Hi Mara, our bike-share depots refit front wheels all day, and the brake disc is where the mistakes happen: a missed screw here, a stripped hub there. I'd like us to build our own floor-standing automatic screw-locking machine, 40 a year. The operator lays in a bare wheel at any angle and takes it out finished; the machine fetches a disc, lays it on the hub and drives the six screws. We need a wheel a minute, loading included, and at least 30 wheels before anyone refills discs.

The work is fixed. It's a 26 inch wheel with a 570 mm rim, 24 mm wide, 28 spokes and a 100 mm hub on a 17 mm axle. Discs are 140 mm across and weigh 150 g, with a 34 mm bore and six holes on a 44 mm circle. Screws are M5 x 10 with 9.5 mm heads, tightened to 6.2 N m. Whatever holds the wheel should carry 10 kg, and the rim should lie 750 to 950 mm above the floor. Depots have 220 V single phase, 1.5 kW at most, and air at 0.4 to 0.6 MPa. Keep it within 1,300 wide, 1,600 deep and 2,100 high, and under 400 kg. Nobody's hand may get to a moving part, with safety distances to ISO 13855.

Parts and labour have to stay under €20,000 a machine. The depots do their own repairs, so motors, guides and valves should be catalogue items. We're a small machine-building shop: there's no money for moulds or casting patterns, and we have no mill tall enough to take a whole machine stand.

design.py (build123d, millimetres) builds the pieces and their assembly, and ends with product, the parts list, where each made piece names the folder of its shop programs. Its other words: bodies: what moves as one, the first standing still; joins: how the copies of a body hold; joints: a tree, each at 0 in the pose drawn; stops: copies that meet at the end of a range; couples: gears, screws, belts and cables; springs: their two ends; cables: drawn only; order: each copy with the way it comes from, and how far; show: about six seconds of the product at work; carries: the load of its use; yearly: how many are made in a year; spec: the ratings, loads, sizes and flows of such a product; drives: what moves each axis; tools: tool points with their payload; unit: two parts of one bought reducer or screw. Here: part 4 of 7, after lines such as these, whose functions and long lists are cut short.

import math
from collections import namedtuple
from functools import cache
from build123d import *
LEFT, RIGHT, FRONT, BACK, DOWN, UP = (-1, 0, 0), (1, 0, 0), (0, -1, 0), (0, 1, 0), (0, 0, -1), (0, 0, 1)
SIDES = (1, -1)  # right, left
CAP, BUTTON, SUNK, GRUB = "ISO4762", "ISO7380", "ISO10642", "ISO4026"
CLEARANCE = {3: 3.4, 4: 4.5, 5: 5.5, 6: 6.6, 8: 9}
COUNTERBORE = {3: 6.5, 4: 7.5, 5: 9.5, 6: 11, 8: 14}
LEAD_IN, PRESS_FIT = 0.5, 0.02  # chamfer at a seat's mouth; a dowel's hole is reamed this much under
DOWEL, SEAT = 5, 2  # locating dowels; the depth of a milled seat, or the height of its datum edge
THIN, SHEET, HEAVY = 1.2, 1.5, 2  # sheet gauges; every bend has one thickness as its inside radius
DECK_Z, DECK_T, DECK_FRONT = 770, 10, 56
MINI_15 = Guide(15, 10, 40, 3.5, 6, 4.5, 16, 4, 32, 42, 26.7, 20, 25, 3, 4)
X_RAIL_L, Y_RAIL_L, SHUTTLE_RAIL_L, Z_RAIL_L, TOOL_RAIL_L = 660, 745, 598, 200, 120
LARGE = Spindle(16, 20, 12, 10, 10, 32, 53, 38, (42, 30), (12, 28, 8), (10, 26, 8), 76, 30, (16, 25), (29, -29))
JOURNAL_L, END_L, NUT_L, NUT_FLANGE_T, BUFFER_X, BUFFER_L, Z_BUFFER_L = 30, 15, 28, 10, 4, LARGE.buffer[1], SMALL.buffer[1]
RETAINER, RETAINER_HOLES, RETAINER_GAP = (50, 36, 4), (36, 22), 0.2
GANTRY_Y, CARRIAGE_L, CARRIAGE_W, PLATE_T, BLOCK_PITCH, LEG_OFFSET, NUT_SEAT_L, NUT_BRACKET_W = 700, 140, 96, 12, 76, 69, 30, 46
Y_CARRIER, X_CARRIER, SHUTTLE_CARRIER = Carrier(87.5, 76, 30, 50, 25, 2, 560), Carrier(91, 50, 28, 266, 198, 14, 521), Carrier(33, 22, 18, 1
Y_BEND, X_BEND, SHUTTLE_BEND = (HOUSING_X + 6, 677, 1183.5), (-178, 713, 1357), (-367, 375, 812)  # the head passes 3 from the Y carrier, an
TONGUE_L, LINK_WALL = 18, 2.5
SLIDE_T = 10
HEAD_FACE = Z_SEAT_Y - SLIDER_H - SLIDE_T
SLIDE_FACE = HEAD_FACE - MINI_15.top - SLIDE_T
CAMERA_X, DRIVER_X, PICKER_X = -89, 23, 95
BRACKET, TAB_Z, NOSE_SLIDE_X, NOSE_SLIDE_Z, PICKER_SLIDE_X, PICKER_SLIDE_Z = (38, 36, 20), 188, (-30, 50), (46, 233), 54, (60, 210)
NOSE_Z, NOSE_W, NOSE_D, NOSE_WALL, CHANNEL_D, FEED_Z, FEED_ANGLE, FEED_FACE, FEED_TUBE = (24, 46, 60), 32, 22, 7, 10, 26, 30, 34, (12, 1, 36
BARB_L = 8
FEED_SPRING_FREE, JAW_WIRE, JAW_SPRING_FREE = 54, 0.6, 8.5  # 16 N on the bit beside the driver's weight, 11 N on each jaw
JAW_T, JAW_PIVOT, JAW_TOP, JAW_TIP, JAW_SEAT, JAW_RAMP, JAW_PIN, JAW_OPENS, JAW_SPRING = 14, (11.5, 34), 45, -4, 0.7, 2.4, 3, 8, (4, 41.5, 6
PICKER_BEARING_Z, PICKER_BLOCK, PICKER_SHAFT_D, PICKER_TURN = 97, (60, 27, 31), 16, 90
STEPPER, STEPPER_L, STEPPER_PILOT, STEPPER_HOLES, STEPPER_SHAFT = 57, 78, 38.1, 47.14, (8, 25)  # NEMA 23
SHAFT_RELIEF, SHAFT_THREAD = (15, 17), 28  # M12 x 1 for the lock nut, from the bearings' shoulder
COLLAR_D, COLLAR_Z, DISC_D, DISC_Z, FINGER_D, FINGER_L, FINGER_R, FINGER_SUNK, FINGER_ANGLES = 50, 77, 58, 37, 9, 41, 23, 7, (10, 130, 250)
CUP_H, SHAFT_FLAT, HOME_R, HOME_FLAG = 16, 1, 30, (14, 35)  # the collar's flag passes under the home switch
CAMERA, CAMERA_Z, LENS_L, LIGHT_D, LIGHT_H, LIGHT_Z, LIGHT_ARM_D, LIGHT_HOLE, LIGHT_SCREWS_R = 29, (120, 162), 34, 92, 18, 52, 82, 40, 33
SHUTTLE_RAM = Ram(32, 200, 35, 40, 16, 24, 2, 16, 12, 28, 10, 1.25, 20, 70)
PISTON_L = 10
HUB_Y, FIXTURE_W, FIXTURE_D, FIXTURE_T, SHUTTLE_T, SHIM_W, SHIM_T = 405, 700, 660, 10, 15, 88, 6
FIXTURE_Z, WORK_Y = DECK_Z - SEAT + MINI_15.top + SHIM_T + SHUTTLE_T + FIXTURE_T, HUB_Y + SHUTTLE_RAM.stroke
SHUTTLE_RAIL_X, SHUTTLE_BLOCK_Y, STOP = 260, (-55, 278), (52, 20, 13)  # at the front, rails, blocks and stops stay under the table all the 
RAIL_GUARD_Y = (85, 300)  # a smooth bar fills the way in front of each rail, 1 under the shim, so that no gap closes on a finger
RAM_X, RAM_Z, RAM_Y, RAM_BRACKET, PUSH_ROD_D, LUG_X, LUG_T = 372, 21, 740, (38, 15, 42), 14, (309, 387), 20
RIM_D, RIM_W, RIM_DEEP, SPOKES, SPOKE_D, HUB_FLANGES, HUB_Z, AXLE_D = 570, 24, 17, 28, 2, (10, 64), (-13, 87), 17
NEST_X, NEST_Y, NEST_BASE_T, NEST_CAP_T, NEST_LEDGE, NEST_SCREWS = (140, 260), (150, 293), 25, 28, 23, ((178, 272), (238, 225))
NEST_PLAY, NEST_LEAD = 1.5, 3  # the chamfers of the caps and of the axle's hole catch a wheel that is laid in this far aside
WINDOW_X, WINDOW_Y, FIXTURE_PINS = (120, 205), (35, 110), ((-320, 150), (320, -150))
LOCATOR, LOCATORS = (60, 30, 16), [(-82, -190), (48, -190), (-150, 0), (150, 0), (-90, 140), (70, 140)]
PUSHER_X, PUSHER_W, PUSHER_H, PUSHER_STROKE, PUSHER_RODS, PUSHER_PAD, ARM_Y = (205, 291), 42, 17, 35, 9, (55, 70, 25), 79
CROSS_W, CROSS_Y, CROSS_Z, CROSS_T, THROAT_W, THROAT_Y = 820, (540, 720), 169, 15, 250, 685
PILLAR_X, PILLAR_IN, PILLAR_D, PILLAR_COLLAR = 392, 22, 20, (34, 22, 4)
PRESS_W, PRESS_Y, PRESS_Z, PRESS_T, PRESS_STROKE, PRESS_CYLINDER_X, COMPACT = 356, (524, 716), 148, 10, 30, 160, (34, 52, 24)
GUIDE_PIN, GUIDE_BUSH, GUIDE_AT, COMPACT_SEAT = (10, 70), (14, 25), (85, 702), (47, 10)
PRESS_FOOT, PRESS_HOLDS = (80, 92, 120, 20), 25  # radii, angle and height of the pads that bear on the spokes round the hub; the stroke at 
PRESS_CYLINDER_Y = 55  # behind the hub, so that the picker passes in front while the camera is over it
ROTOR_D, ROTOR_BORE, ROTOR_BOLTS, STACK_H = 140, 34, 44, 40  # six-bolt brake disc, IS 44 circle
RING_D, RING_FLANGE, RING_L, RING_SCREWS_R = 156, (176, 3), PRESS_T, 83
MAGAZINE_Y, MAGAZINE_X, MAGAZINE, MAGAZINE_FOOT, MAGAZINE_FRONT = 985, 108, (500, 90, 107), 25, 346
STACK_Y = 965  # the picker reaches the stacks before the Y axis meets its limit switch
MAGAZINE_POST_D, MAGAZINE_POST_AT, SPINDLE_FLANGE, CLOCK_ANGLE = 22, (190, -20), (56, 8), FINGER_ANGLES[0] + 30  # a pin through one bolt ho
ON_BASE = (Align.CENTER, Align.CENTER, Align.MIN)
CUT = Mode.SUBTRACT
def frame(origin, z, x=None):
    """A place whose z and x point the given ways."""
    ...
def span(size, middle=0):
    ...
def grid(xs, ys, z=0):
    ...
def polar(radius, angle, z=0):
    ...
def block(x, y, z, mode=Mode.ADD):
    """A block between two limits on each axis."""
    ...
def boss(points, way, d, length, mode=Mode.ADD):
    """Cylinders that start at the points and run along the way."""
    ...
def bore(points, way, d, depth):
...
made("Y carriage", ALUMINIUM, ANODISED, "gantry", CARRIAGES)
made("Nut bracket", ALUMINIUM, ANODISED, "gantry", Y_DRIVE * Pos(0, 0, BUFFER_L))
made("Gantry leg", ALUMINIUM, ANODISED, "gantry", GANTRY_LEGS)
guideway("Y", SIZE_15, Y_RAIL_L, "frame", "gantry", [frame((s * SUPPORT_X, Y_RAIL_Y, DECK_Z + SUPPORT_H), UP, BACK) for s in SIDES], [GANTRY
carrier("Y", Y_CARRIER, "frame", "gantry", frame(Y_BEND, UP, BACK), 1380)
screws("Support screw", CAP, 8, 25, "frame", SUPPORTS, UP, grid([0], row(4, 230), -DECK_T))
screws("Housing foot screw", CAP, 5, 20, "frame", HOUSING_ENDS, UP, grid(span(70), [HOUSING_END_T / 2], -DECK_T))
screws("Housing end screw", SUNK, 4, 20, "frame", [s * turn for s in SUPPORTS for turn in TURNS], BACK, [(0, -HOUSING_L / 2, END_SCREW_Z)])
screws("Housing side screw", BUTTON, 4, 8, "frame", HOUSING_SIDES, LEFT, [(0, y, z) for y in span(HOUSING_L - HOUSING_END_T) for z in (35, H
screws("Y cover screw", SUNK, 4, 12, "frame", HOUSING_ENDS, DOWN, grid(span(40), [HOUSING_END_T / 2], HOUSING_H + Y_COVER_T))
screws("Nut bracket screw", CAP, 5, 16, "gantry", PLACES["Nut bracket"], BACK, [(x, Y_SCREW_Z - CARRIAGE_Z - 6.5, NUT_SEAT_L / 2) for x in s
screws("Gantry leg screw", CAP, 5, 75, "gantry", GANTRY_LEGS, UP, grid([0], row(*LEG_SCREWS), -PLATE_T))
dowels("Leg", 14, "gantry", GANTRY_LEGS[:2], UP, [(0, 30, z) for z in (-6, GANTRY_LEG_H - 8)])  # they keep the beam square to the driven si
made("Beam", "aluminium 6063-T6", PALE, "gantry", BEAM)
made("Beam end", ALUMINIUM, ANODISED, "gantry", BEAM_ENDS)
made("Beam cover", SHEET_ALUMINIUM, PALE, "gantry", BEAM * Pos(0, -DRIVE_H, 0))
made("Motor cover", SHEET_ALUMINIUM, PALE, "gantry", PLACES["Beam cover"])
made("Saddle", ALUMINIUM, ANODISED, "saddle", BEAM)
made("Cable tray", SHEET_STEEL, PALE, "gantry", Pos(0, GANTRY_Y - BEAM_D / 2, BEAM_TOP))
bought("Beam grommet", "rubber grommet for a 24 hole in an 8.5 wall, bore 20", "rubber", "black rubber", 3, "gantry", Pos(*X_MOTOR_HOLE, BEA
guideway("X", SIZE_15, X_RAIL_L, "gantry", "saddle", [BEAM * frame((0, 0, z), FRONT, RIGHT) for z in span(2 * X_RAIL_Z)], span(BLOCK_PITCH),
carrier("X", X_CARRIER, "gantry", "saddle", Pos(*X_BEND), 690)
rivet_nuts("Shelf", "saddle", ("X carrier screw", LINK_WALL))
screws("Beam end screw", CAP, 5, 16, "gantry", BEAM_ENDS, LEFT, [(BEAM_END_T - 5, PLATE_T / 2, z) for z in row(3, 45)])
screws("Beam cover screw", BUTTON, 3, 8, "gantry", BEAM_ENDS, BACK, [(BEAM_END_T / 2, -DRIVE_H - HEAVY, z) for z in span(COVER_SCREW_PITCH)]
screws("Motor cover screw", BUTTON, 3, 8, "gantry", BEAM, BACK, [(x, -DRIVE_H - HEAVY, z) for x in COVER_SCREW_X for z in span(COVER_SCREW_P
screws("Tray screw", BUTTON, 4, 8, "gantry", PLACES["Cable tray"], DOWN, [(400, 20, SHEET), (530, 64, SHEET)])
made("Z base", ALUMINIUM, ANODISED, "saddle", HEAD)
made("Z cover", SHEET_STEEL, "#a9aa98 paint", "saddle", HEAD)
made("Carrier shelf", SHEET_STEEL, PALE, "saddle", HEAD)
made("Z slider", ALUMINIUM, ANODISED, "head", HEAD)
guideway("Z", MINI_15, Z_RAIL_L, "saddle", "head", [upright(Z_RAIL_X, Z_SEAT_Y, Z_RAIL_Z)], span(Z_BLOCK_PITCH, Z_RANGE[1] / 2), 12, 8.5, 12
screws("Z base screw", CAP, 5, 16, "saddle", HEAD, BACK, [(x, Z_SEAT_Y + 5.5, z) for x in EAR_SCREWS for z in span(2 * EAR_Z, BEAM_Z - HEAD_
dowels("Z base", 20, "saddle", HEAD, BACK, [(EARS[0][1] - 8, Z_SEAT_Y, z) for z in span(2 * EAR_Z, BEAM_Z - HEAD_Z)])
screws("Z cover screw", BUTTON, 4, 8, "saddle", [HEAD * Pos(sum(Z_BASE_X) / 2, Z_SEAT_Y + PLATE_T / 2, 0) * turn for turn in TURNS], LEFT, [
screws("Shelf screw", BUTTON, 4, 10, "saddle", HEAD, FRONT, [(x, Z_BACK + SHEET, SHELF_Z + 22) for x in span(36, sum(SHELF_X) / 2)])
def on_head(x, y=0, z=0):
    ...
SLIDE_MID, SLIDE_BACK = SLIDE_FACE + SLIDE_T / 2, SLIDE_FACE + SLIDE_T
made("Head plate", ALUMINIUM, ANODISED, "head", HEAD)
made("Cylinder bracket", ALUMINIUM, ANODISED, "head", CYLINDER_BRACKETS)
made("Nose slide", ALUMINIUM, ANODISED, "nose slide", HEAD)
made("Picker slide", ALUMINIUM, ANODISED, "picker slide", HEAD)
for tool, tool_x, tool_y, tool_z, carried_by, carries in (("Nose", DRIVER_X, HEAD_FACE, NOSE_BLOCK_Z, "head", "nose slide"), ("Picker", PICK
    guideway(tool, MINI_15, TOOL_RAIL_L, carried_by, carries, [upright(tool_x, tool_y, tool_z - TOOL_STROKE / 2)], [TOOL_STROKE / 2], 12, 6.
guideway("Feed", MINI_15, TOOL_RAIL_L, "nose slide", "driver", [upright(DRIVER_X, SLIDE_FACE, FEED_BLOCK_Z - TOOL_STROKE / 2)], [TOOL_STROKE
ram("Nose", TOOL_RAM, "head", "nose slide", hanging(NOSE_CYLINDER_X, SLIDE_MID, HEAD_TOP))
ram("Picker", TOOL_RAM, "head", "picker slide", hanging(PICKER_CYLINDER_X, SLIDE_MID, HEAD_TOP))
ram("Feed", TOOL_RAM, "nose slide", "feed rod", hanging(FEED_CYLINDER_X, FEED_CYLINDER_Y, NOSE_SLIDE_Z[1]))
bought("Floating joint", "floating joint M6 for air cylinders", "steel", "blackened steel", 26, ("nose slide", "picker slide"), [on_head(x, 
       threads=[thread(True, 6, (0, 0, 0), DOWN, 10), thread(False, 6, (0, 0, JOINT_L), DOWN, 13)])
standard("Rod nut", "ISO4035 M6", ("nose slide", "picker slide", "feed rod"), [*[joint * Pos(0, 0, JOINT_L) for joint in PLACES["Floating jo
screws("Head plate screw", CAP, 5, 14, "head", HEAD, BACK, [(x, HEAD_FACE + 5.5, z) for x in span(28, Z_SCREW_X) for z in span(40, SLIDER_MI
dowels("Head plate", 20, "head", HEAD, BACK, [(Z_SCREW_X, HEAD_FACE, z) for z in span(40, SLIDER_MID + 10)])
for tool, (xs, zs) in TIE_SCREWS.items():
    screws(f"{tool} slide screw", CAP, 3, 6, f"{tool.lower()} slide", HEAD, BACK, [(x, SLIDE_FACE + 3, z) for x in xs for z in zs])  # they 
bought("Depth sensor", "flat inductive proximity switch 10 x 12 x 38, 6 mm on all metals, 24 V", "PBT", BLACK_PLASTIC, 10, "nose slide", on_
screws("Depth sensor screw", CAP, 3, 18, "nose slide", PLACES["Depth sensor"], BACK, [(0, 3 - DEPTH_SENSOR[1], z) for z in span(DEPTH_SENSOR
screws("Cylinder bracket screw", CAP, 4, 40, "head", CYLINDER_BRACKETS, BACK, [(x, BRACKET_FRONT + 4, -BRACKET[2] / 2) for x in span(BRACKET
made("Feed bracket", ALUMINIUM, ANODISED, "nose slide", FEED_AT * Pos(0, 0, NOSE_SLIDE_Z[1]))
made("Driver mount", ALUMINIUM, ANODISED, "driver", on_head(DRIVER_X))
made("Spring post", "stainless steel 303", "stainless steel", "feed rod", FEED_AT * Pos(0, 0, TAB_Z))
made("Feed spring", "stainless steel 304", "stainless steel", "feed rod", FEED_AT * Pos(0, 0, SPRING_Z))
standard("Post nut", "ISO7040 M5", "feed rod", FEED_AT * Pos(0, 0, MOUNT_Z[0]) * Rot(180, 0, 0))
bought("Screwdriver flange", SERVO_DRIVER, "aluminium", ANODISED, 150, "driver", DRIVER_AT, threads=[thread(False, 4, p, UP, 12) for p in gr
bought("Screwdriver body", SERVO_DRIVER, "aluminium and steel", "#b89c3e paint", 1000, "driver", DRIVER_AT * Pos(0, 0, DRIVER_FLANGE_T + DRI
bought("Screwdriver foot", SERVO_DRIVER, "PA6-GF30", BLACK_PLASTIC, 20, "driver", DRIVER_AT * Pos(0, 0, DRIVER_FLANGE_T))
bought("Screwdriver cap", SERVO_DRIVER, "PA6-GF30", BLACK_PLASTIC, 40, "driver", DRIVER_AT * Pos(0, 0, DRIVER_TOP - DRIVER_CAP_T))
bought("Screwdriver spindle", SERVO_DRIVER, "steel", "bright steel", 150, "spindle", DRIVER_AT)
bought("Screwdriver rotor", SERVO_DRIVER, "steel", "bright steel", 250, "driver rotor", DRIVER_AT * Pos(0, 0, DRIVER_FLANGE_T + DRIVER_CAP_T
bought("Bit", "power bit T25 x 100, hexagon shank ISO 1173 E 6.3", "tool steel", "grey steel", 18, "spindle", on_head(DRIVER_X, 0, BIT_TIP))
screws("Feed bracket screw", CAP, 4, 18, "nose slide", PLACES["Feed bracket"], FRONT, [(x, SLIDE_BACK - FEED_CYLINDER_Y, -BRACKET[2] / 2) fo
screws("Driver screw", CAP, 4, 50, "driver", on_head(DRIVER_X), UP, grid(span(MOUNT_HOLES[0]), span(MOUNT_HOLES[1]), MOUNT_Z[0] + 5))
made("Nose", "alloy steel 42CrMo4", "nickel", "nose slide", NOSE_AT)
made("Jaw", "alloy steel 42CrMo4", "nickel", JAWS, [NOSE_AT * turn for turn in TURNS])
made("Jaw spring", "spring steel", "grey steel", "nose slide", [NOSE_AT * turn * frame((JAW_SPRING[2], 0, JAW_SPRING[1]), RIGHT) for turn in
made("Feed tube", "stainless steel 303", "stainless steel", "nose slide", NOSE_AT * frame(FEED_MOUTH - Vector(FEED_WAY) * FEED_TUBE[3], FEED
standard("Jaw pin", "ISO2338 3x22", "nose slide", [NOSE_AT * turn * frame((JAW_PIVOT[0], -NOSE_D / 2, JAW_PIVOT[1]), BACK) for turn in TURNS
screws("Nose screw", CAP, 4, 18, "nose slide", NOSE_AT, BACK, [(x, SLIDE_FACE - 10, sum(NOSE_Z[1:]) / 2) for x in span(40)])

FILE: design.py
@cache
def make_jaw():
    face, shoulder, back = 0.1, NOSE_Z[0] - 1.5, NOSE_W / 2
    with BuildPart() as jaw:
        extrude(outline([(face, JAW_TIP), (5, JAW_TIP), (back, 22, 20), (back, JAW_TOP, 2), (8.5, JAW_TOP), (8.5, 30, 3), (NOSE_WALL, 27), (NOSE_WALL, shoulder, 1.7), (face, shoulder)], Plane.XZ), JAW_T / 2, BACK, both=True)
        bore((0, 0, JAW_SEAT), UP, CHANNEL_D, shoulder - JAW_SEAT)
        with BuildSketch(Plane.XY.offset(JAW_SEAT)) as channel:
            Circle(CHANNEL_D / 2)
        # The screw's head waits on this 45 degree ramp and cams the jaw aside; its shank stands 5.5 out of the tip, and is in its hole before the jaws open.
        extrude(channel.sketch, JAW_RAMP * math.sqrt(2), (-1, 0, -1), mode=CUT)
        bore((-JAW_RAMP, 0, JAW_TIP), UP, CHANNEL_D, JAW_SEAT - JAW_RAMP - JAW_TIP)
        bore((JAW_PIVOT[0], -JAW_T / 2, JAW_PIVOT[1]), BACK, JAW_PIN + 0.1, JAW_T)
        bore((JAW_SPRING[3], 0, JAW_SPRING[1]), LEFT, JAW_SPRING[0] + 0.4, 6)
    return jaw.part


@cache
def make_jaw_spring():
    return make_ring(JAW_SPRING[0] - 2 * JAW_WIRE, JAW_SPRING[0], JAW_SPRING[3] - JAW_SPRING[2])


def make_feed_tube():
    (_, wall, length, _), r = FEED_TUBE, FEED_TUBE[0] / 2
    with BuildPart() as tube:  # a barb keeps the hose, and the mouth is sunk so that no screw head catches
        turned([(r - wall, 0), (r, 0), (r, length - BARB_L), (r + 0.5, length - BARB_L), (r, length), (r - 0.3, length), (r - wall, length - wall + 0.3)])
    return tube.part


# Disc picker
PICKER_AT, STEPPER_AT = on_head(PICKER_X), HEAD * frame((PICKER_X, 0, PICKER_SLIDE_Z[1]), DOWN, RIGHT)
PICKER_MOTOR = "closed-loop stepper motor NEMA 23 x 78, 2 N m, 24 V 3 A, with encoder"
FINGERS, DISC_T = [PICKER_AT * Rot(0, 0, a) * Pos(FINGER_R, 0, DISC_Z) for a in FINGER_ANGLES], 10
COUPLING_Z = PICKER_SLIDE_Z[1] - STEPPER_SHAFT[1] - END_L - 7
made("Picker housing", ALUMINIUM, "black paint", "picker slide", PICKER_AT * Pos(0, 0, PICKER_BEARING_Z))
made("Picker motor plate", ALUMINIUM, ANODISED, "picker slide", PICKER_AT * Pos(0, 0, PICKER_SLIDE_Z[1]))
made("Picker shaft", "stainless steel 303", "stainless steel", "picker", PICKER_AT * Pos(0, 0, PICKER_BEARING_Z))
made("Picker collar", ALUMINIUM, ANODISED, "picker", PICKER_AT * Pos(0, 0, COLLAR_Z))
made("Finger disc", ALUMINIUM, ANODISED, "picker", PICKER_AT * Pos(0, 0, DISC_Z))
made("Suction stem", "stainless steel 303", "stainless steel", "picker", [f * Pos(0, 0, FINGER_SUNK - FINGER_L) for f in FINGERS])
locating_bearings("Picker", LARGE, "picker slide", "picker", PICKER_AXIS)
coupling("Picker", LARGE.end, STEPPER_SHAFT[0], "picker", PICKER_AT * frame((0, 0, COUPLING_Z), DOWN, BACK))
bought("Picker motor case", PICKER_MOTOR, "aluminium and steel", BLACK, 450, "picker slide", STEPPER_AT)
bought("Picker motor stator", PICKER_MOTOR, "electrical steel", ANODISED, 450, "picker slide", STEPPER_AT)
bought("Picker motor rotor", PICKER_MOTOR, "steel", "bright steel", 250, "picker", STEPPER_AT)
bought("Suction cup", "vacuum suction cup 10 mm, flat, nitrile, on an M5 male adapter, 4 N", "rubber NBR", "black rubber", 4, "picker", PLACES["Suction stem"], threads=[thread(True, 5, (0, 0, 0), UP, 5)])
bought("Vacuum fitting", "push-in fitting M5 x 8, 4 mm tube", "nickel-plated brass", "nickel", 4, "picker", [f * Pos(0, 0, DISC_T) for f in FINGERS], threads=[thread(True, 5, (0, 0, 0), DOWN, 8)])
screws("Picker mount screw", CAP, 5, 20, "picker slide", PICKER_AT, FRONT, [(x, SLIDE_BACK, z) for x, z in [(s * 22, PICKER_BEARING_Z + h) for s in SIDES for h in (7, 24)] + [(s * 10, PICKER_SLIDE_Z[1] - PLATE_T / 2) for s in SIDES]])
screws("Picker motor screw", CAP, 4, 16, "picker slide", STEPPER_AT, UP, grid(span(STEPPER_HOLES), span(STEPPER_HOLES), -5))
screws("Collar screw", CAP, 5, 30, "picker", PICKER_AT, BACK, [(0, SHAFT_FLAT - PICKER_SHAFT_D / 2 - 30, COLLAR_Z + DISC_T / 2)])  # its head meets the slide at 148 degrees, before the tubes wind up
screws("Finger disc screw", GRUB, 4, 16, "picker", PICKER_AT, BACK, [(0, SHAFT_FLAT - LARGE.journal / 2 - 16, DISC_Z + DISC_T / 2)])
proximity_switches("Picker home switch", "inductive proximity switch M8 x 30, flush, 2 mm on all metals, 24 V", "picker slide",
                   [PICKER_AT * frame((0, HOME_R, COLLAR_Z + DISC_T + 1), DOWN, RIGHT)], PICKER_BEARING_Z - COLLAR_Z - DISC_T - 1)


def make_picker_housing():
    (width, front, height), (_, outside, bearing_w) = PICKER_BLOCK, LARGE.fixed
    with BuildPart() as housing:
        block(span(width), (-front, SLIDE_FACE), (0, height))
        block(span(width), span(RETAINER[1] + 1), (0, RETAINER_GAP), CUT)  # the retainer bears on the bearings alone
        seat((0, 0, RETAINER_GAP), UP, outside, 2 * bearing_w - RETAINER_GAP)
        bore((0, 0, 0), UP, outside - 3, height)
        bore((0, 0, height), DOWN, 32, height - 2 * bearing_w - 3)  # room for the lock nut's socket
        switch_holes("Picker housing", "Picker home switch")
        tapped("Picker housing", "Picker retainer screw", "Picker mount screw")
    return housing.part


def make_picker_motor_plate():
    with BuildPart() as plate:
        block(span(STEPPER + 3), (-STEPPER / 2 - 1.5, SLIDE_FACE), (-PLATE_T, 0))
        seat((0, 0, 0), DOWN, STEPPER_PILOT, PLATE_T)
        tapped("Picker motor plate", "Picker motor screw", "Picker mount screw")
    return plate.part


def make_picker_shaft():
    r, j, e, foot, top = PICKER_SHAFT_D / 2, LARGE.journal / 2, LARGE.end / 2, DISC_Z - PICKER_BEARING_Z, COUPLING_Z + END_L - PICKER_BEARING_Z
    with BuildPart() as shaft:
        turned([(0, foot), (j - 0.5, foot), (j - 0.01, foot + 0.5), (j - 0.01, foot + DISC_T), (r - 0.5, foot + DISC_T), (r - 0.01, foot + DISC_T + 0.5), (r - 0.01, 0), (j, 0), (j, SHAFT_RELIEF[0]), (j - 0.75, SHAFT_RELIEF[0]), (j - 0.75, SHAFT_RELIEF[1]), (j, SHAFT_RELIEF[1]), (j, SHAFT_THREAD - 0.6), (j - 0.6, SHAFT_THREAD), (e, SHAFT_THREAD), (e, top - 0.5), (e - 0.5, top), (0, top)])
        for radius, z in ((j, (foot, foot + DISC_T - 1)), (r, span(DISC_T - 1, COLLAR_Z + DISC_T / 2 - PICKER_BEARING_Z))):  # two flats in line clock the fingers to the home flag
            block(span(2 * r), (-2 * r, SHAFT_FLAT - radius), z, CUT)
    return shaft.part


def make_picker_collar():
    with BuildPart() as collar:
        with BuildSketch() as shape:
            Circle(COLLAR_D / 2)
            add(rounded(span(HOME_FLAG[0]), (0, HOME_FLAG[1]), 2))
            fillet([v for v in shape.vertices() if 0 < v.Y < COLLAR_D / 2], 8)
            with Locations((0, -COLLAR_D / 2)):
                Rectangle(COLLAR_D, 2 * SHAFT_FLAT, mode=CUT)  # a flat to start the drill on
        extrude(amount=DISC_T)
        seat((0, 0, DISC_T), DOWN, PICKER_SHAFT_D, DISC_T)
        bore((0, 0, DISC_T / 2), FRONT, 5, COLLAR_D)
    return collar.part


def make_finger_disc():
    seats = [polar(FINGER_R, a) for a in FINGER_ANGLES]
    with BuildPart() as disc:
        boss((0, 0, 0), UP, DISC_D, DISC_T)
        seat((0, 0, DISC_T), DOWN, LARGE.journal, DISC_T)
        bore(seats, UP, FINGER_D + 0.1, FINGER_SUNK)
        bore(seats, UP, CLEARANCE[5], DISC_T)
        bore((0, 0, DISC_T / 2), FRONT, 4, DISC_D)
    return disc.part


@cache
def make_suction_stem():
    r = FINGER_D / 2
    with BuildPart() as stem:
        turned([(2.5, 0), (r - 0.4, 0), (r, 0.4), (r, FINGER_L - 0.4), (r - 0.4, FINGER_L), (2.5, FINGER_L), (2.5, FINGER_L - 8), (2.1, FINGER_L - 8), (2.1, 8), (2.5, 8)])
    return stem.part


@cache
def make_suction_cup():
    with BuildPart() as cup:
        turned([(1, 5), (2.5, 5), (2.5, 0), (4.5, 0), (4.5, 4 - CUP_H), (3.5, 3 - CUP_H), (5, -CUP_H), (4.4, -CUP_H), (1, 3 - CUP_H)])
    return cup.part


@cache
def make_vacuum_fitting():
    with BuildPart() as fitting:
        turned([(1.2, -8), (2.5, -8), (2.5, 0), (4.5, 0), (4.5, 14), (2, 14), (2, 5), (1.2, 5)])
    return fitting.part


def make_picker_motor_case():
    with BuildPart() as case:
        extrude(rounded(span(STEPPER), span(STEPPER), 4), 5, DOWN)
        extrude(octagon(STEPPER, 16), 9, DOWN)
        extrude(octagon(STEPPER, 16, 20 - STEPPER_L), 20, DOWN)  # encoder cap
        boss((0, 0, 0), DOWN, 40, STEPPER_L)
        block(span(22), (STEPPER / 2, STEPPER / 2 + 10), (-STEPPER_L, 20 - STEPPER_L))  # plug
        boss((0, 0, 0), UP, STEPPER_PILOT - 0.05, 1.6)
        bore((0, 0, -10), DOWN, 30.6, 46)
        bore((0, 0, 2), DOWN, STEPPER_SHAFT[0] + 0.04, 68)
        bore(grid(span(STEPPER_HOLES), span(STEPPER_HOLES)), DOWN, CLEARANCE[4], 5)
    return case.part


def make_picker_motor_stator():
    with BuildPart() as stator:
        extrude(octagon(STEPPER - 0.6, 16, -9), STEPPER_L - 29, DOWN)
        bore((0, 0, 0), DOWN, 40, STEPPER_L)
    return stator.part


def make_picker_motor_rotor():
    with BuildPart() as rotor:
        boss((0, 0, STEPPER_SHAFT[1]), DOWN, STEPPER_SHAFT[0], STEPPER_SHAFT[1] + 65)
        boss((0, 0, -10.05), DOWN, 30, 45.9)
    return rotor.part


# Camera and ring light
CAMERA_AT, CAMERA_MID, MACHINE_CAMERA = on_head(CAMERA_X), sum(CAMERA_Z) / 2, "GigE machine vision camera 29 x 29 x 42, C-mount, 24 V 3 W"
CAMERA_SCREWS, LIGHT_SCREWS = [(0, CAMERA / 2, CAMERA_MID + z) for z in span(26)], [polar(LIGHT_SCREWS_R, a) for a in range(45, 360, 90)]
RING_LIGHT = "LED ring light 92 mm, white, 24 V 6 W"
C_MOUNT = (25.4, 25.4 / 32, 4)  # ISO 10935: 1 inch x 32 threads, and its length
made("Camera arm", ALUMINIUM, ANODISED, "head", CAMERA_AT)
made("Light arm", ALUMINIUM, ANODISED, "head", CAMERA_AT * Pos(0, 0, LIGHT_Z))
bought("Camera", MACHINE_CAMERA, "aluminium", "#e2622b paint", 70, "head", CAMERA_AT, threads=[*[thread(False, 3, p, FRONT, 6) for p in CAMERA_SCREWS], thread(False, C_MOUNT[0], (0, 0, CAMERA_Z[0]), UP, C_MOUNT[2] + 1, C_MOUNT[1])])

bought("Camera lens", "C-mount lens 16 mm", "aluminium and glass", BLACK, 65, "head", CAMERA_AT * Pos(0, 0, CAMERA_Z[0]), threads=[thread(True, C_MOUNT[0], (0, 0, 0), UP, C_MOUNT[2], C_MOUNT[1])])
bought("Camera plug", MACHINE_CAMERA, "PA6", BLACK_PLASTIC, 20, "head", CAMERA_AT * Pos(0, 0, CAMERA_Z[1]))
bought("Ring light", RING_LIGHT, "aluminium", "#3a3833 paint", 130, "head", PLACES["Light arm"], threads=[thread(False, 3, p, DOWN, 8) for p in LIGHT_SCREWS])
bought("Light diffuser", RING_LIGHT, "acrylic", "white plastic", 20, "head", CAMERA_AT * Pos(0, 0, LIGHT_Z - LIGHT_H - 4))
screws("Camera screw", CAP, 3, 25, "head", CAMERA_AT, FRONT, [(x, y + 21, z) for x, y, z in CAMERA_SCREWS])
screws("Camera arm screw", CAP, 4, 20, "head", CAMERA_AT, FRONT, [(x, HEAD_FACE + SLIDE_T, z) for x in span(20) for z in (CAMERA_MID, LIGHT_Z + SLIDE_T / 2)])
screws("Light screw", BUTTON, 3, 16, "head", PLACES["Light arm"], DOWN, [(x, y, SLIDE_T) for x, y, _ in LIGHT_SCREWS])


def make_camera_arm():
    with BuildPart() as arm:
        block(span(CAMERA + 1), (CAMERA / 2, HEAD_FACE), span(38, CAMERA_MID))
        cleared("Camera arm", "Camera screw")
        bore([(x, y + 21, z) for x, y, z in CAMERA_SCREWS], BACK, COUNTERBORE[3], HEAD_FACE)
        tapped("Camera arm", "Camera arm screw")
    return arm.part


def make_light_arm():
    with BuildPart() as arm:
        with BuildSketch() as shape:
            Circle(LIGHT_ARM_D / 2)
            Rectangle(36, HEAD_FACE, align=(Align.CENTER, Align.MIN))
            fillet([v for v in shape.vertices() if 0 < v.Y < HEAD_FACE - 1 and abs(v.X) < 20], 8)
            Circle(LIGHT_HOLE / 2, mode=CUT)
        extrude(amount=SLIDE_T)
        cleared("Light arm", "Light screw")
        tapped("Light arm", "Camera arm screw")
    return arm.part


def make_camera():
    with BuildPart() as camera:
        extrude(octagon(CAMERA, 1.5, CAMERA_Z[0]), CAMERA_Z[1] - CAMERA_Z[0], UP)
        bore(CAMERA_SCREWS, FRONT, 3, 6)
        bore((0, 0, CAMERA_Z[0]), UP, C_MOUNT[0], C_MOUNT[2] + 1)
    return camera.part


def make_camera_lens():
    with BuildPart() as lens:
        turned([(0, C_MOUNT[2]), (C_MOUNT[0] / 2, C_MOUNT[2]), (C_MOUNT[0] / 2, 0), (14, 0), (14, -14), (13, -14), (13, -16), (14, -16), (14, -LENS_L), (11, -LENS_L), (10, 3 - LENS_L), (0, 2 - LENS_L)])
    return lens.part


def make_camera_plug():
    with BuildPart() as plug:
        extrude(octagon(CAMERA - 4, 2), 14, UP)
        boss((0, 0, 0), UP, 14, 30)
    return plug.part


def make_ring_light():
    with BuildPart() as light:
        turned([(LIGHT_HOLE / 2, 0), (LIGHT_D / 2 - 2, 0), (LIGHT_D / 2, -4), (LIGHT_D / 2, -LIGHT_H), (LIGHT_HOLE / 2, -LIGHT_H)])
        bore(LIGHT_SCREWS, DOWN, 3, 8)
        boss((0, 0, -LIGHT_H), DOWN, LIGHT_HOLE + 2, 4)
        boss((0, 0, -LIGHT_H - 4), DOWN, LIGHT_HOLE + 5, 0.8)  # keeps the diffuser
        bore((0, 0, 0), DOWN, LIGHT_HOLE, LIGHT_H + 5)
    return light.part


def make_light_diffuser():
    return make_ring(LIGHT_HOLE + 2, LIGHT_D - 4, 4)


# ---------------------------------------------------------------- Shuttle and fixture

TABLE_TOP, TABLE_BOTTOM, FIXTURE_FRONT = -FIXTURE_T, -FIXTURE_T - SHUTTLE_T, -FIXTURE_D / 2
SHUTTLE_RAIL_Y, ROD_Z = HUB_Y + SHUTTLE_BLOCK_Y[1] + SHUTTLE_RAM.stroke + (MINI_15.long - SHUTTLE_RAIL_L) / 2, DECK_Z + RAM_Z - FIXTURE_Z
STOP_Y = SHUTTLE_RAIL_Y + (SHUTTLE_RAIL_L + STOP[1]) / 2 + 1  # the cylinder's cushion ends the stroke 1 before the stops
ROD_TIP_Y, PUSH_ROD_Y = RAM_Y - SHUTTLE_RAM.stroke - SHUTTLE_RAM.reach - SHUTTLE_RAM.thread_l, HUB_Y + FIXTURE_FRONT + LUG_T
PUSH_ROD_L, ROD_ENGAGED = ROD_TIP_Y + 15 - PUSH_ROD_Y, 15
QUARTERS = [FIXTURE * turn * Rot(0, flip, 0) for turn in TURNS for flip in (0, 180)]
made("Shuttle table", ALUMINIUM, ANODISED, "shuttle", FIXTURE)
made("Shuttle shim", SHEET_ALUMINIUM, ANODISED, "shuttle", [FIXTURE * Pos(s * SHUTTLE_RAIL_X, 0, TABLE_BOTTOM) for s in SIDES])
made("Rail stop", ALUMINIUM, PALE, "frame", [Pos(s * SHUTTLE_RAIL_X, STOP_Y, DECK_Z) for s in SIDES])
made("Rail guard", ALUMINIUM, PALE, "frame", [Pos(s * SHUTTLE_RAIL_X, sum(RAIL_GUARD_Y) / 2, DECK_Z) for s in SIDES])
made("Shuttle lug", ALUMINIUM, ANODISED, "shuttle", FIXTURE * Pos(RAM_X, FIXTURE_FRONT, ROD_Z))
made("Push rod", "stainless steel 303", "stainless steel", "shuttle", frame((RAM_X, PUSH_ROD_Y, DECK_Z + RAM_Z), BACK))
made("Cylinder foot", ALUMINIUM, ANODISED, "frame", Pos(RAM_X, RAM_Y, DECK_Z))
made("Fixture plate", PHENOLIC, AMBER, "shuttle", FIXTURE)
made("Nest base", PHENOLIC, "#c8663c plastic", "shuttle", [Pos(0, 0, NEST_BASE_T / 2) * q for q in QUARTERS])
made("Nest cap", PHENOLIC, "#d0703c plastic", "shuttle", [Pos(0, 0, NEST_BASE_T + NEST_CAP_T / 2) * q for q in QUARTERS])
made("Locating block", PHENOLIC, "#c8662c plastic", "shuttle", [FIXTURE * Pos(x, y) for x, y in LOCATORS])
made("Carrier arm", SHEET_STEEL, BLACK, "shuttle", FIXTURE * Pos(-FIXTURE_W / 2, ARM_Y, 0))
standard("Fixture pin", "ISO2338 8x24", "shuttle", [FIXTURE * Pos(x, y, TABLE_BOTTOM) for x, y in FIXTURE_PINS])
guideway("Shuttle", MINI_15, SHUTTLE_RAIL_L, "frame", "shuttle", [frame((s * SHUTTLE_RAIL_X, SHUTTLE_RAIL_Y, DECK_Z - SEAT), UP, BACK) for s in SIDES], [HUB_Y + y - SHUTTLE_RAIL_Y for y in SHUTTLE_BLOCK_Y], 12, 14.5, 18)
ram("Shuttle", SHUTTLE_RAM, "frame", "shuttle", frame((RAM_X, RAM_Y, DECK_Z + RAM_Z), FRONT, RIGHT), SHUTTLE_RAM.stroke)
bought("Push rod nut", "thin nut M10 x 1.25, ISO 8675", "steel", "zinc steel", 6, "shuttle", PLACES["Push rod"][0] * Pos(0, 0, PUSH_ROD_L), threads=[thread(False, SHUTTLE_RAM.thread, (0, 0, 0), UP, 5, SHUTTLE_RAM.pitch)])
carrier("Shuttle", SHUTTLE_CARRIER, "frame", "shuttle", frame(SHUTTLE_BEND, UP, BACK), 220)
rivet_nuts("Arm", "shuttle", ("Shuttle carrier screw", LINK_WALL))
screws("Rail stop screw", CAP, 5, 16, "frame", PLACES["Rail stop"], DOWN, grid(span(30), [0], STOP[2] - 6))
screws("Rail guard screw", CAP, 5, 16, "frame", PLACES["Rail guard"], UP, grid([0], span(120, 35), -DECK_T))
screws("Lug screw", CAP, 5, 20, "shuttle", FIXTURE, DOWN, grid((LUG_X[0] + 9, LUG_X[0] + 29), [FIXTURE_FRONT + LUG_T / 2], TABLE_TOP - 6))
screws("Push rod screw", CAP, 6, 25, "shuttle", PLACES["Shuttle lug"], BACK, [(0, 7, 0)])
screws("Cylinder foot screw", CAP, 5, 20, "frame", PLACES["Cylinder foot"], UP, grid(span(RAM_BRACKET[0] - 8), [-RAM_BRACKET[1] / 2], -DECK_T))
screws("Fixture screw", SUNK, 6, 20, "shuttle", FIXTURE, DOWN, grid(span(FIXTURE_W - 24), span(FIXTURE_D - 64)))
screws("Nest screw", SUNK, 6, 55, "shuttle", FIXTURE, UP, [(sx * x, sy * y, TABLE_TOP) for sx in SIDES for sy in SIDES for x, y in NEST_SCREWS])
screws("Locating block screw", SUNK, 5, 25, "shuttle", PLACES["Locating block"], DOWN, grid(span(36), [0], LOCATOR[2]))
screws("Carrier arm screw", BUTTON, 4, 10, "shuttle", PLACES["Carrier arm"], DOWN, grid([17], span(16), SHEET))


def make_shuttle_table():
    with BuildPart() as table:
        extrude(rounded(span(FIXTURE_W), span(FIXTURE_D), 2, Plane.XY.offset(TABLE_TOP)), SHUTTLE_T, DOWN)
        for s in SIDES:
            extrude(rounded(span(2 * WINDOW_X[1]), sorted((s * WINDOW_Y[0], s * 285)), 15), -TABLE_BOTTOM, DOWN, mode=CUT)
        bore((0, 0, 0), DOWN, AXLE_D + 5, -TABLE_BOTTOM)
        seat([(x, y, TABLE_TOP) for x, y in FIXTURE_PINS], DOWN, 8 - PRESS_FIT, SHUTTLE_T)
        cleared("Shuttle table", "Shuttle block screw", "Lug screw", counterbored=True)
        tapped("Shuttle table", "Fixture screw", through=True)
    return table.part


@cache
def make_shuttle_shim():
    with BuildPart() as shim:
        extrude(rounded(span(SHIM_W), span(FIXTURE_D - 10), 2), SHIM_T, DOWN)
        cleared("Shuttle shim", "Shuttle block screw")
    return shim.part


@cache
def make_rail_stop():
    with BuildPart() as stop:
        block(span(STOP[0]), span(STOP[1]), (0, STOP[2]))
        cleared("Rail stop", "Rail stop screw", counterbored=True)
    return stop.part


@cache
def make_rail_guard():
    with BuildPart() as guard:
        extrude(rounded(span(STOP[0]), span(RAIL_GUARD_Y[1] - RAIL_GUARD_Y[0]), 2), STOP[2], UP)
        tapped("Rail guard", "Rail guard screw")
    return guard.part


def make_shuttle_lug():
    (x0, x1), edge, under = (x - RAM_X for x in LUG_X), FIXTURE_W / 2 + 1 - RAM_X, TABLE_BOTTOM - ROD_Z
    with BuildPart() as lug:
        extrude(outline([(x0, -16), (x1, -16, 4), (x1, 12, 4), (edge, 12), (edge, under), (x0, under)], Plane.XZ), LUG_T, BACK)
        cleared("Shuttle lug", "Push rod screw", counterbored=True)
        tapped("Shuttle lug", "Lug screw", through=True)
    return lug.part


def make_push_rod():
    with BuildPart() as rod:
        boss((0, 0, 0), UP, PUSH_ROD_D, PUSH_ROD_L)
        bore((0, 0, PUSH_ROD_L), DOWN, SHUTTLE_RAM.thread, ROD_ENGAGED + 5)
        tapped("Push rod", "Push rod screw")
    return rod.part


def make_cylinder_foot():
    width, thick, height = RAM_BRACKET
    with BuildPart() as foot:
        block(span(width), (-thick, 0), (0, height))
        bore((0, 0, RAM_Z), FRONT, SHUTTLE_RAM.nose, thick)
        tapped("Cylinder foot", "Cylinder foot screw")
    return foot.part


def make_fixture_plate():
    with BuildPart() as plate:
        extrude(rounded(span(FIXTURE_W), span(FIXTURE_D), 2), FIXTURE_T, DOWN)
        for sx in SIDES:
            for sy in SIDES:
                extrude(rounded(sorted(sx * x for x in WINDOW_X), sorted(sy * y for y in WINDOW_Y), 15), FIXTURE_T, DOWN, mode=CUT)
        r = AXLE_D / 2 + 0.2
        turned([(0, 0), (r + NEST_LEAD, 0), (r, -NEST_LEAD), (r, -FIXTURE_T), (0, -FIXTURE_T)], CUT)
        bore([(x, y, 0) for x, y in FIXTURE_PINS], DOWN, 8.2, FIXTURE_T)
        cleared("Fixture plate", "Fixture screw", "Nest screw")
        tapped("Fixture plate", "Locating block screw", "Carrier arm screw", "Pusher screw", through=True)
    return plate.part


def nest(thick, clear_r, hole_d, lead=0):
    (x0, x1), (y0, y1) = NEST_X, NEST_Y
    with BuildPart() as part:
        with BuildSketch():
            add(outline([(x0, y0), (x1, y0, 3), (x1, y1, 35), (x0, y1, 3)]))
            Circle(clear_r, mode=CUT)
            with Locations(*NEST_SCREWS):
                Circle(hole_d / 2, mode=CUT)
        extrude(amount=thick / 2, both=True)
        for s in SIDES if lead else ():  # on both faces, as two of the four lie turned over
            turned([(clear_r, s * (thick / 2 - lead)), (clear_r + lead, s * thick / 2), (clear_r, s * thick / 2)], CUT)
    return part.part


@cache
def make_nest_base():
    return nest(NEST_BASE_T, RIM_D / 2 - NEST_LEDGE, CLEARANCE[6])


@cache
def make_nest_cap():
    return nest(NEST_CAP_T, RIM_D / 2 + NEST_PLAY, 6, NEST_LEAD)


@cache
def make_locating_block():
    with BuildPart() as locator:
        extrude(rounded(span(LOCATOR[0]), span(LOCATOR[1]), 2), LOCATOR[2], UP)
        cleared("Locating block", "Locating block screw")
    return locator.part


def make_carrier_arm():
    top = SHUTTLE_BEND[2] + SHUTTLE_CARRIER.radius - SHUTTLE_CARRIER.thick / 2 - FIXTURE_Z
    with BuildPart() as arm:
        extrude(folded([(-30, top - SHEET), (3, top - SHEET), (3, 0), (26, 0)], SHEET, Plane.XZ), 15, BACK, both=True)
        cleared("Carrier arm", "Carrier arm screw")
        riveted("Carrier arm", "Arm", 3)
    return arm.part


# Rim pushers
PUSHERS, PUSHER_BODIES, TWIN_ROD = [FIXTURE * turn for turn in TURNS], ("right pusher", "left pusher"), "twin-rod air cylinder 10 x 35, magnetic piston, 60 N in at 6 bar"
PUSHER_FACE, PUSHER_AXIS = FIXTURE_W / 2 - FIXTURE_T, PUSHER_H / 2
PUSHER_PORTS, YOKE_SCREWS = [(x, PUSHER_W / 2, PUSHER_AXIS) for x in (PUSHER_X[0] + 8, PUSHER_X[1] - 14)], [(PUSHER_FACE, y, PUSHER_AXIS + 1) for y in span(32)]
PAD_Z, PUSHER_GRIP = NEST_BASE_T + 3, 3  # the pads start this close to the rim, so that no finger gets between
made("Pusher arm", PHENOLIC, "#c8663c plastic", PUSHER_BODIES, [p * Pos(PUSHER_FACE, 0, 0) for p in PUSHERS])
made("Pusher pad", "acetal (POM)", "white plastic", PUSHER_BODIES, [p * Pos(PUSHER_FACE, 0, PAD_Z) for p in PUSHERS])
bought("Pusher cylinder", TWIN_ROD, "aluminium", ANODISED, 120, "shuttle", PUSHERS, threads=[thread(False, 5, p, FRONT, 5) for p in PUSHER_PORTS])
bought("Pusher rods", TWIN_ROD, "stainless steel", "chrome", 60, PUSHER_BODIES, PUSHERS, threads=[thread(False, 4, p, LEFT, 9) for p in YOKE_SCREWS])
flow_controls("Pusher", "shuttle", [p * frame(port, BACK, LEFT) for p in PUSHERS for port in PUSHER_PORTS])
screws("Pusher screw", CAP, 3, 25, "shuttle", PUSHERS, DOWN, [(x, 0, PUSHER_H) for x in (PUSHER_X[0] + 12, PUSHER_X[1] - 30)])
screws("Pusher arm screw", SUNK, 4, 16, [b for b in PUSHER_BODIES for _ in SIDES], PUSHERS, LEFT, [(x + FIXTURE_T, y, z) for x, y, z in YOKE_SCREWS])
screws("Pusher pad screw", SUNK, 4, 20, [b for b in PUSHER_BODIES for _ in SIDES], PUSHERS, LEFT, [(PUSHER_FACE + FIXTURE_T, y, PAD_Z + PUSHER_PAD[2] / 2) for y in span(40)])


@cache
def make_pusher_cylinder():
    rods = [(PUSHER_X[1], y, PUSHER_AXIS) for y in span(2 * PUSHER_RODS)]
    with BuildPart() as body:
        block(PUSHER_X, span(PUSHER_W), (0, PUSHER_H))
        bore(rods, LEFT, 6.06, 30)
        bore([(x - 30, y, z) for x, y, z in rods], LEFT, 10, PUSHER_STROKE + PISTON_L)
        bore(PUSHER_PORTS, FRONT, 5, 5)
        cleared("Pusher cylinder", "Pusher screw")
    return body.part


@cache
def make_pusher_rods():
    pistons = [(PUSHER_X[1] - 30, y, PUSHER_AXIS) for y in span(2 * PUSHER_RODS)]
    with BuildPart() as rods:
        block((PUSHER_FACE - 10, PUSHER_FACE), span(PUSHER_W), (1, PUSHER_H + 9))
        boss(pistons, RIGHT, 6, PUSHER_FACE - PUSHER_X[1] + 21)
        boss(pistons, LEFT, 9.94, PISTON_L)
        bore(YOKE_SCREWS, LEFT, 4, 9)
    return rods.part


@cache
def make_pusher_arm():
    with BuildPart() as arm:
        extrude(rounded(span(PUSHER_PAD[1]), (1, PAD_Z + PUSHER_PAD[2]), 2, Plane.YZ), FIXTURE_T, RIGHT)
        cleared("Pusher arm", "Pusher arm screw", "Pusher pad screw")
    return arm.part


@cache
def make_pusher_pad():
    with BuildPart() as pad:
        extrude(rounded(span(PUSHER_PAD[1]), (0, PUSHER_PAD[2]), 2, Plane.YZ), PUSHER_PAD[0], LEFT)
        bore((PUSHER_GRIP - PUSHER_FACE, 0, 0), UP, RIM_D, PUSHER_PAD[2])  # hollow, to follow the rim
        with Locations(frame((PUSHER_GRIP - PUSHER_FACE, 0, PUSHER_PAD[2]), DOWN)):  # the same lead-in as on the nest caps
            Cone(RIM_D / 2 + NEST_LEAD, RIM_D / 2, NEST_LEAD, align=ON_BASE, mode=CUT)
        tapped("Pusher pad", "Pusher pad screw")
    return pad.part


# The work: a 26 inch front wheel
WHEEL, RIM_MID, RIM_BED = "26 inch bicycle front wheel, 28 spokes, six-bolt disc hub", NEST_BASE_T + RIM_W / 2, RIM_D / 2 - RIM_DEEP
bought("Wheel rim", WHEEL, "aluminium", "#14508f paint", 480, "shuttle", FIXTURE, prop=True)
bought("Wheel spokes", WHEEL, "stainless steel", "stainless steel", 210, "shuttle", FIXTURE, prop=True)
bought("Wheel hub", WHEEL, "aluminium", BLACK, 230, "shuttle", FIXTURE, prop=True)


def make_wheel_rim():
    r, (z0, z1) = RIM_D / 2, span(RIM_W, RIM_MID)
    with BuildPart() as rim:
        turned([(RIM_BED, RIM_MID - 4), (RIM_BED + 6, z0), (r, z0), (r, z0 + 2), (r - 6, z0 + 2), (r - 9, RIM_MID), (r - 6, z1 - 2), (r, z1 - 2), (r, z1), (RIM_BED + 6, z1), (RIM_BED, RIM_MID + 4)])
    return rim.part


@cache
def make_wheel_spokes():
    step = 360 / SPOKES
    with BuildPart() as spokes:
        turned([(RIM_BED - 4, RIM_MID - 2.5), (RIM_BED, RIM_MID - 2.5), (RIM_BED, RIM_MID + 2.5), (RIM_BED - 4, RIM_MID + 2.5)])
        for k in range(SPOKES):
            lead = SIDES[k // 2 % 2]
            inner, outer = Vector(polar(27, step * (k + 4 * lead), HUB_FLANGES[k % 2] + 1.5 * lead)), Vector(polar(RIM_BED - 2, step * k, RIM_MID))
            boss(tuple(inner), outer - inner, SPOKE_D, (outer - inner).length)
    return spokes.part


def make_wheel_hub():
    (low, high), (z0, z1), a = HUB_FLANGES, HUB_Z, AXLE_D / 2
    with BuildPart() as hub:
        turned([(0, z0), (a, z0), (a, 0), (17, 0), (19, low - 4), (24, low - 4), (24, low + 4), (17, low + 6), (15, RIM_MID), (17, high - 6), (24, high - 4), (24, high + 4), (27, high + 4), (27, high + 8),
                (ROTOR_BORE / 2 - 0.2, high + 8), (ROTOR_BORE / 2 - 0.2, high + 10), (ROTOR_BORE / 2 - 1.2, high + 11), (a, high + 11), (a, z1), (0, z1)])
        for z in HUB_FLANGES:
            boss((0, 0, z - 3), UP, 58, 6)
        add(make_wheel_spokes(), mode=CUT)
        bore([polar(ROTOR_BOLTS / 2, 60 * k, high + 8) for k in range(6)], DOWN, 4.2, 8)
    return hub.part


# ---------------------------------------------------------------- Cross plate, press and magazine

STATION, CROSS_TOP, PRESS_TOP = Pos(0, WORK_Y, DECK_Z), CROSS_Z + CROSS_T, PRESS_Z + PRESS_T
PILLARS = [Pos(s * PILLAR_X, y, DECK_Z) for s in SIDES for y in (CROSS_Y[0] + PILLAR_IN, CROSS_Y[1] - PILLAR_IN)]
COMPACT_Z, PRESS_CYLINDER = CROSS_TOP - COMPACT_SEAT[1], "compact air cylinder 20 x 30 with long rod, inside thread M4, magnetic piston, reed switch, 188 N at 6 bar"
PRESS_CYLINDERS = [STATION * Pos(0, PRESS_CYLINDER_Y, COMPACT_Z) * turn * Pos(PRESS_CYLINDER_X, 0, 0) for turn in TURNS]
GUIDES = [(s * GUIDE_AT[0], GUIDE_AT[1] - WORK_Y) for s in SIDES]
COMPACT_PORTS, COMPACT_SCREWS = [(COMPACT[0] / 2, 0, z) for z in (COMPACT_SEAT[1] + 7, COMPACT[1] - 7)], [(s * COMPACT[2] / 2, s * COMPACT[2] / 2, 0) for s in SIDES]
SPINDLES = [Pos(s * MAGAZINE_X, STACK_Y, DECK_Z + MAGAZINE[2]) for s in SIDES]
made("Pillar", "stainless steel 303", "stainless steel", "frame", PILLARS)
made("Pillar collar", ALUMINIUM, "black paint", "frame", [p * Pos(0, 0, CROSS_Z - PILLAR_COLLAR[1]) for p in PILLARS])
made("Cross plate", ALUMINIUM, ANODISED, "frame", STATION)
made("Press plate", ALUMINIUM, ANODISED, "press", STATION)
made("Guide ring", "acetal (POM)", "white plastic", "press", STATION * Pos(0, 0, PRESS_TOP))
made("Magazine stand", SHEET_STEEL, PALE, "frame", Pos(0, MAGAZINE_Y, DECK_Z))
made("Magazine post", ALUMINIUM, BLACK, "frame", [Pos(s * MAGAZINE_POST_AT[0], MAGAZINE_Y + MAGAZINE_POST_AT[1], DECK_Z) for s in SIDES])
made("Disc spindle", ALUMINIUM, ANODISED, "frame", SPINDLES)
made("Press foot", "rubber", "white rubber", "press", [STATION * Pos(0, 0, PRESS_Z) * turn for turn in TURNS])
dowels("Disc", HEAVY + SPINDLE_FLANGE[1] + STACK_H, "frame", SPINDLES, UP, [polar(ROTOR_BOLTS / 2, CLOCK_ANGLE, -HEAVY)])
standard("Guide pin", "ISO2338 10x70", "frame", [STATION * Pos(x, y, CROSS_TOP - GUIDE_PIN[1]) for x, y in GUIDES])
bought("Guide bush", "sintered bush 10 x 14 x 25", "sintered bronze", "bronze", 12, "press", [STATION * Pos(x, y, PRESS_TOP - GUIDE_BUSH[1]) for x, y in GUIDES])
bought("Press cylinder", PRESS_CYLINDER, "aluminium", ANODISED, 110, "frame", PRESS_CYLINDERS, threads=[thread(False, 5, p, LEFT, 5) for p in COMPACT_PORTS] + [thread(False, 4, p, UP, 10) for p in COMPACT_SCREWS])
bought("Press rod", PRESS_CYLINDER, "stainless steel", "chrome", 32, "press", PRESS_CYLINDERS, threads=[thread(False, 4, (0, 0, PRESS_TOP - COMPACT_Z), UP, 12)])
bought("Press switch", PRESS_CYLINDER, "PA6", BLACK_PLASTIC, 4, "frame", [STATION * Pos(s * PRESS_CYLINDER_X, PRESS_CYLINDER_Y - COMPACT[0] / 2, CROSS_TOP + 21) for s in SIDES])
bought("Disc stack", "stack of twenty brake discs 140 mm, six-bolt", "stainless steel 420", "stainless steel", 1900, "frame", [p * Pos(0, 0, SPINDLE_FLANGE[1]) for p in SPINDLES], prop=True)
for fit, port in zip((check_valves, flow_controls), COMPACT_PORTS):
    fit("Press", "frame", [c * frame(port, RIGHT, way) for c, way in zip(PRESS_CYLINDERS, (BACK, FRONT))])
screws("Pillar foot screw", CAP, 8, 25, "frame", PILLARS, UP, [(0, 0, -DECK_T)])
screws("Pillar screw", CAP, 8, 25, "frame", PILLARS, DOWN, [(0, 0, CROSS_TOP - 8.5)])
screws("Press cylinder screw", CAP, 4, 12, "frame", PRESS_CYLINDERS, UP, [(x, y, CROSS_Z - COMPACT_Z) for x, y, _ in COMPACT_SCREWS])
screws("Press rod screw", CAP, 4, 18, "press", PRESS_CYLINDERS, UP, [(0, 0, PRESS_Z - COMPACT_Z)])
screws("Guide ring screw", BUTTON, 4, 12, "press", PLACES["Guide ring"], DOWN, [polar(RING_SCREWS_R, 45 + 90 * k, RING_FLANGE[1]) for k in range(4)])
screws("Magazine screw", BUTTON, 5, 10, "frame", PLACES["Magazine stand"], DOWN, grid(span(MAGAZINE[0] + MAGAZINE_FOOT + 2), span(50), HEAVY))
screws("Magazine post screw", BUTTON, 5, 12, "frame", PLACES["Magazine post"], DOWN, [(0, 0, MAGAZINE[2])])
screws("Disc spindle screw", CAP, 6, 16, "frame", SPINDLES, UP, [(0, 0, -HEAVY)])


@cache
def make_pillar():
    with BuildPart() as pillar:
        boss((0, 0, 0), UP, PILLAR_D, CROSS_Z - PILLAR_COLLAR[2])
        tapped("Pillar", "Pillar foot screw", "Pillar screw")
    return pillar.part


@cache
def make_pillar_collar():
    (d, height, floor), r = PILLAR_COLLAR, PILLAR_D / 2 + 0.1
    with BuildPart() as collar:
        turned([(r, 0), (d / 2 - 3, 0), (d / 2 - 2, 1), (d / 2 - 2, height - 7), (d / 2, height - 7), (d / 2, height), (CLEARANCE[8] / 2, height), (CLEARANCE[8] / 2, height - floor), (r, height - floor)])
    return collar.part


def make_cross_plate():
    (x0, x1), (y0, y1), (t0, t1), throat = span(CROSS_W), (y - WORK_Y for y in CROSS_Y), span(THROAT_W), THROAT_Y - WORK_Y
    with BuildPart() as plate:
        extrude(outline([(x0, y0, 3), (t0, y0, 3), (t0, throat, 50), (t1, throat, 50), (t1, y0, 3), (x1, y0, 3), (x1, y1, 3), (x0, y1, 3)], Plane.XY.offset(CROSS_Z)), CROSS_T, UP)
        seat([(x, y, CROSS_TOP) for x, y in GUIDES], DOWN, GUIDE_PIN[0] - PRESS_FIT, CROSS_T)
        bore(grid(span(2 * PRESS_CYLINDER_X), [PRESS_CYLINDER_Y], CROSS_Z), UP, 11, CROSS_T)
        bore(grid(span(2 * PRESS_CYLINDER_X), [PRESS_CYLINDER_Y], CROSS_TOP), DOWN, *COMPACT_SEAT)
        cleared("Cross plate", "Pillar screw", counterbored=True)
        cleared("Cross plate", "Press cylinder screw")
    return plate.part


def make_press_plate():
    with BuildPart() as plate:
        with BuildSketch(Plane.XY.offset(PRESS_Z)) as shape:
            add(rounded(span(PRESS_W), [y - WORK_Y for y in PRESS_Y], 30))
            Circle(RING_FLANGE[0] / 2 + 4)
            fillet([v for v in shape.vertices() if v.Y < 0 and 1 < abs(v.X) < RING_D / 2], 30)
        extrude(amount=PRESS_T)
        bore((0, 0, PRESS_Z), UP, RING_D + 0.2, PRESS_T)
        seat([(x, y, PRESS_TOP) for x, y in GUIDES], DOWN, GUIDE_BUSH[0] - PRESS_FIT, PRESS_T)
        cleared("Press plate", "Press rod screw")
        tapped("Press plate", "Guide ring screw")
    return plate.part


def make_guide_ring():
    r, (flange_d, flange_t) = ROTOR_D / 2 + 0.5, RING_FLANGE
    with BuildPart() as ring:
        turned([(r, -RING_L), (RING_D / 2 - 1, -RING_L), (RING_D / 2, 1 - RING_L), (RING_D / 2, 0), (flange_d / 2, 0), (flange_d / 2, flange_t), (r + 4, flange_t), (r, flange_t - 10)])
        cleared("Guide ring", "Guide ring screw")
    return ring.part


@cache
def make_press_cylinder():
    side, height, _ = COMPACT
    with BuildPart() as body:
        extrude(rounded(span(side), span(side), 3), height, UP)
        for x in (-8, 0, 8):  # sensor grooves
            for s in SIDES:
                block(span(3.5, x), (s * side / 2, s * (side / 2 - 2)), (0, height), CUT)
        bore((0, 0, 6), UP, 20, PRESS_STROKE + PISTON_L)
        bore((0, 0, 0), UP, 8.06, 6)
        bore(COMPACT_PORTS, LEFT, 5, 5)
        bore(COMPACT_SCREWS, UP, 4, 10)
    return body.part


@cache
def make_press_rod():
    tip = PRESS_TOP - COMPACT_Z
    with BuildPart() as rod:
        boss((0, 0, 6 + PRESS_STROKE), UP, 19.94, PISTON_L)
        boss((0, 0, tip), UP, 8, 6 + PRESS_STROKE - tip)
        bore((0, 0, tip), UP, 4, 12)
    return rod.part


@cache
def make_press_switch():
    with BuildPart() as switch:
        block(span(22), (-3, 0), span(11))
        for x in span(16):  # in the grooves
            block(span(3.5, x), (0, 2), span(11))
    return switch.part


@cache
def make_press_foot():
    inner, outer, angle, height = PRESS_FOOT
    with BuildPart() as foot:  # some four upper spokes lie under it, however the wheel is turned
        revolve(Rot(0, 0, -angle / 2) * outline([(inner, 0), (outer, 0), (outer, -height), (inner, -height)], Plane.XZ), Axis.Z, angle)
    return foot.part
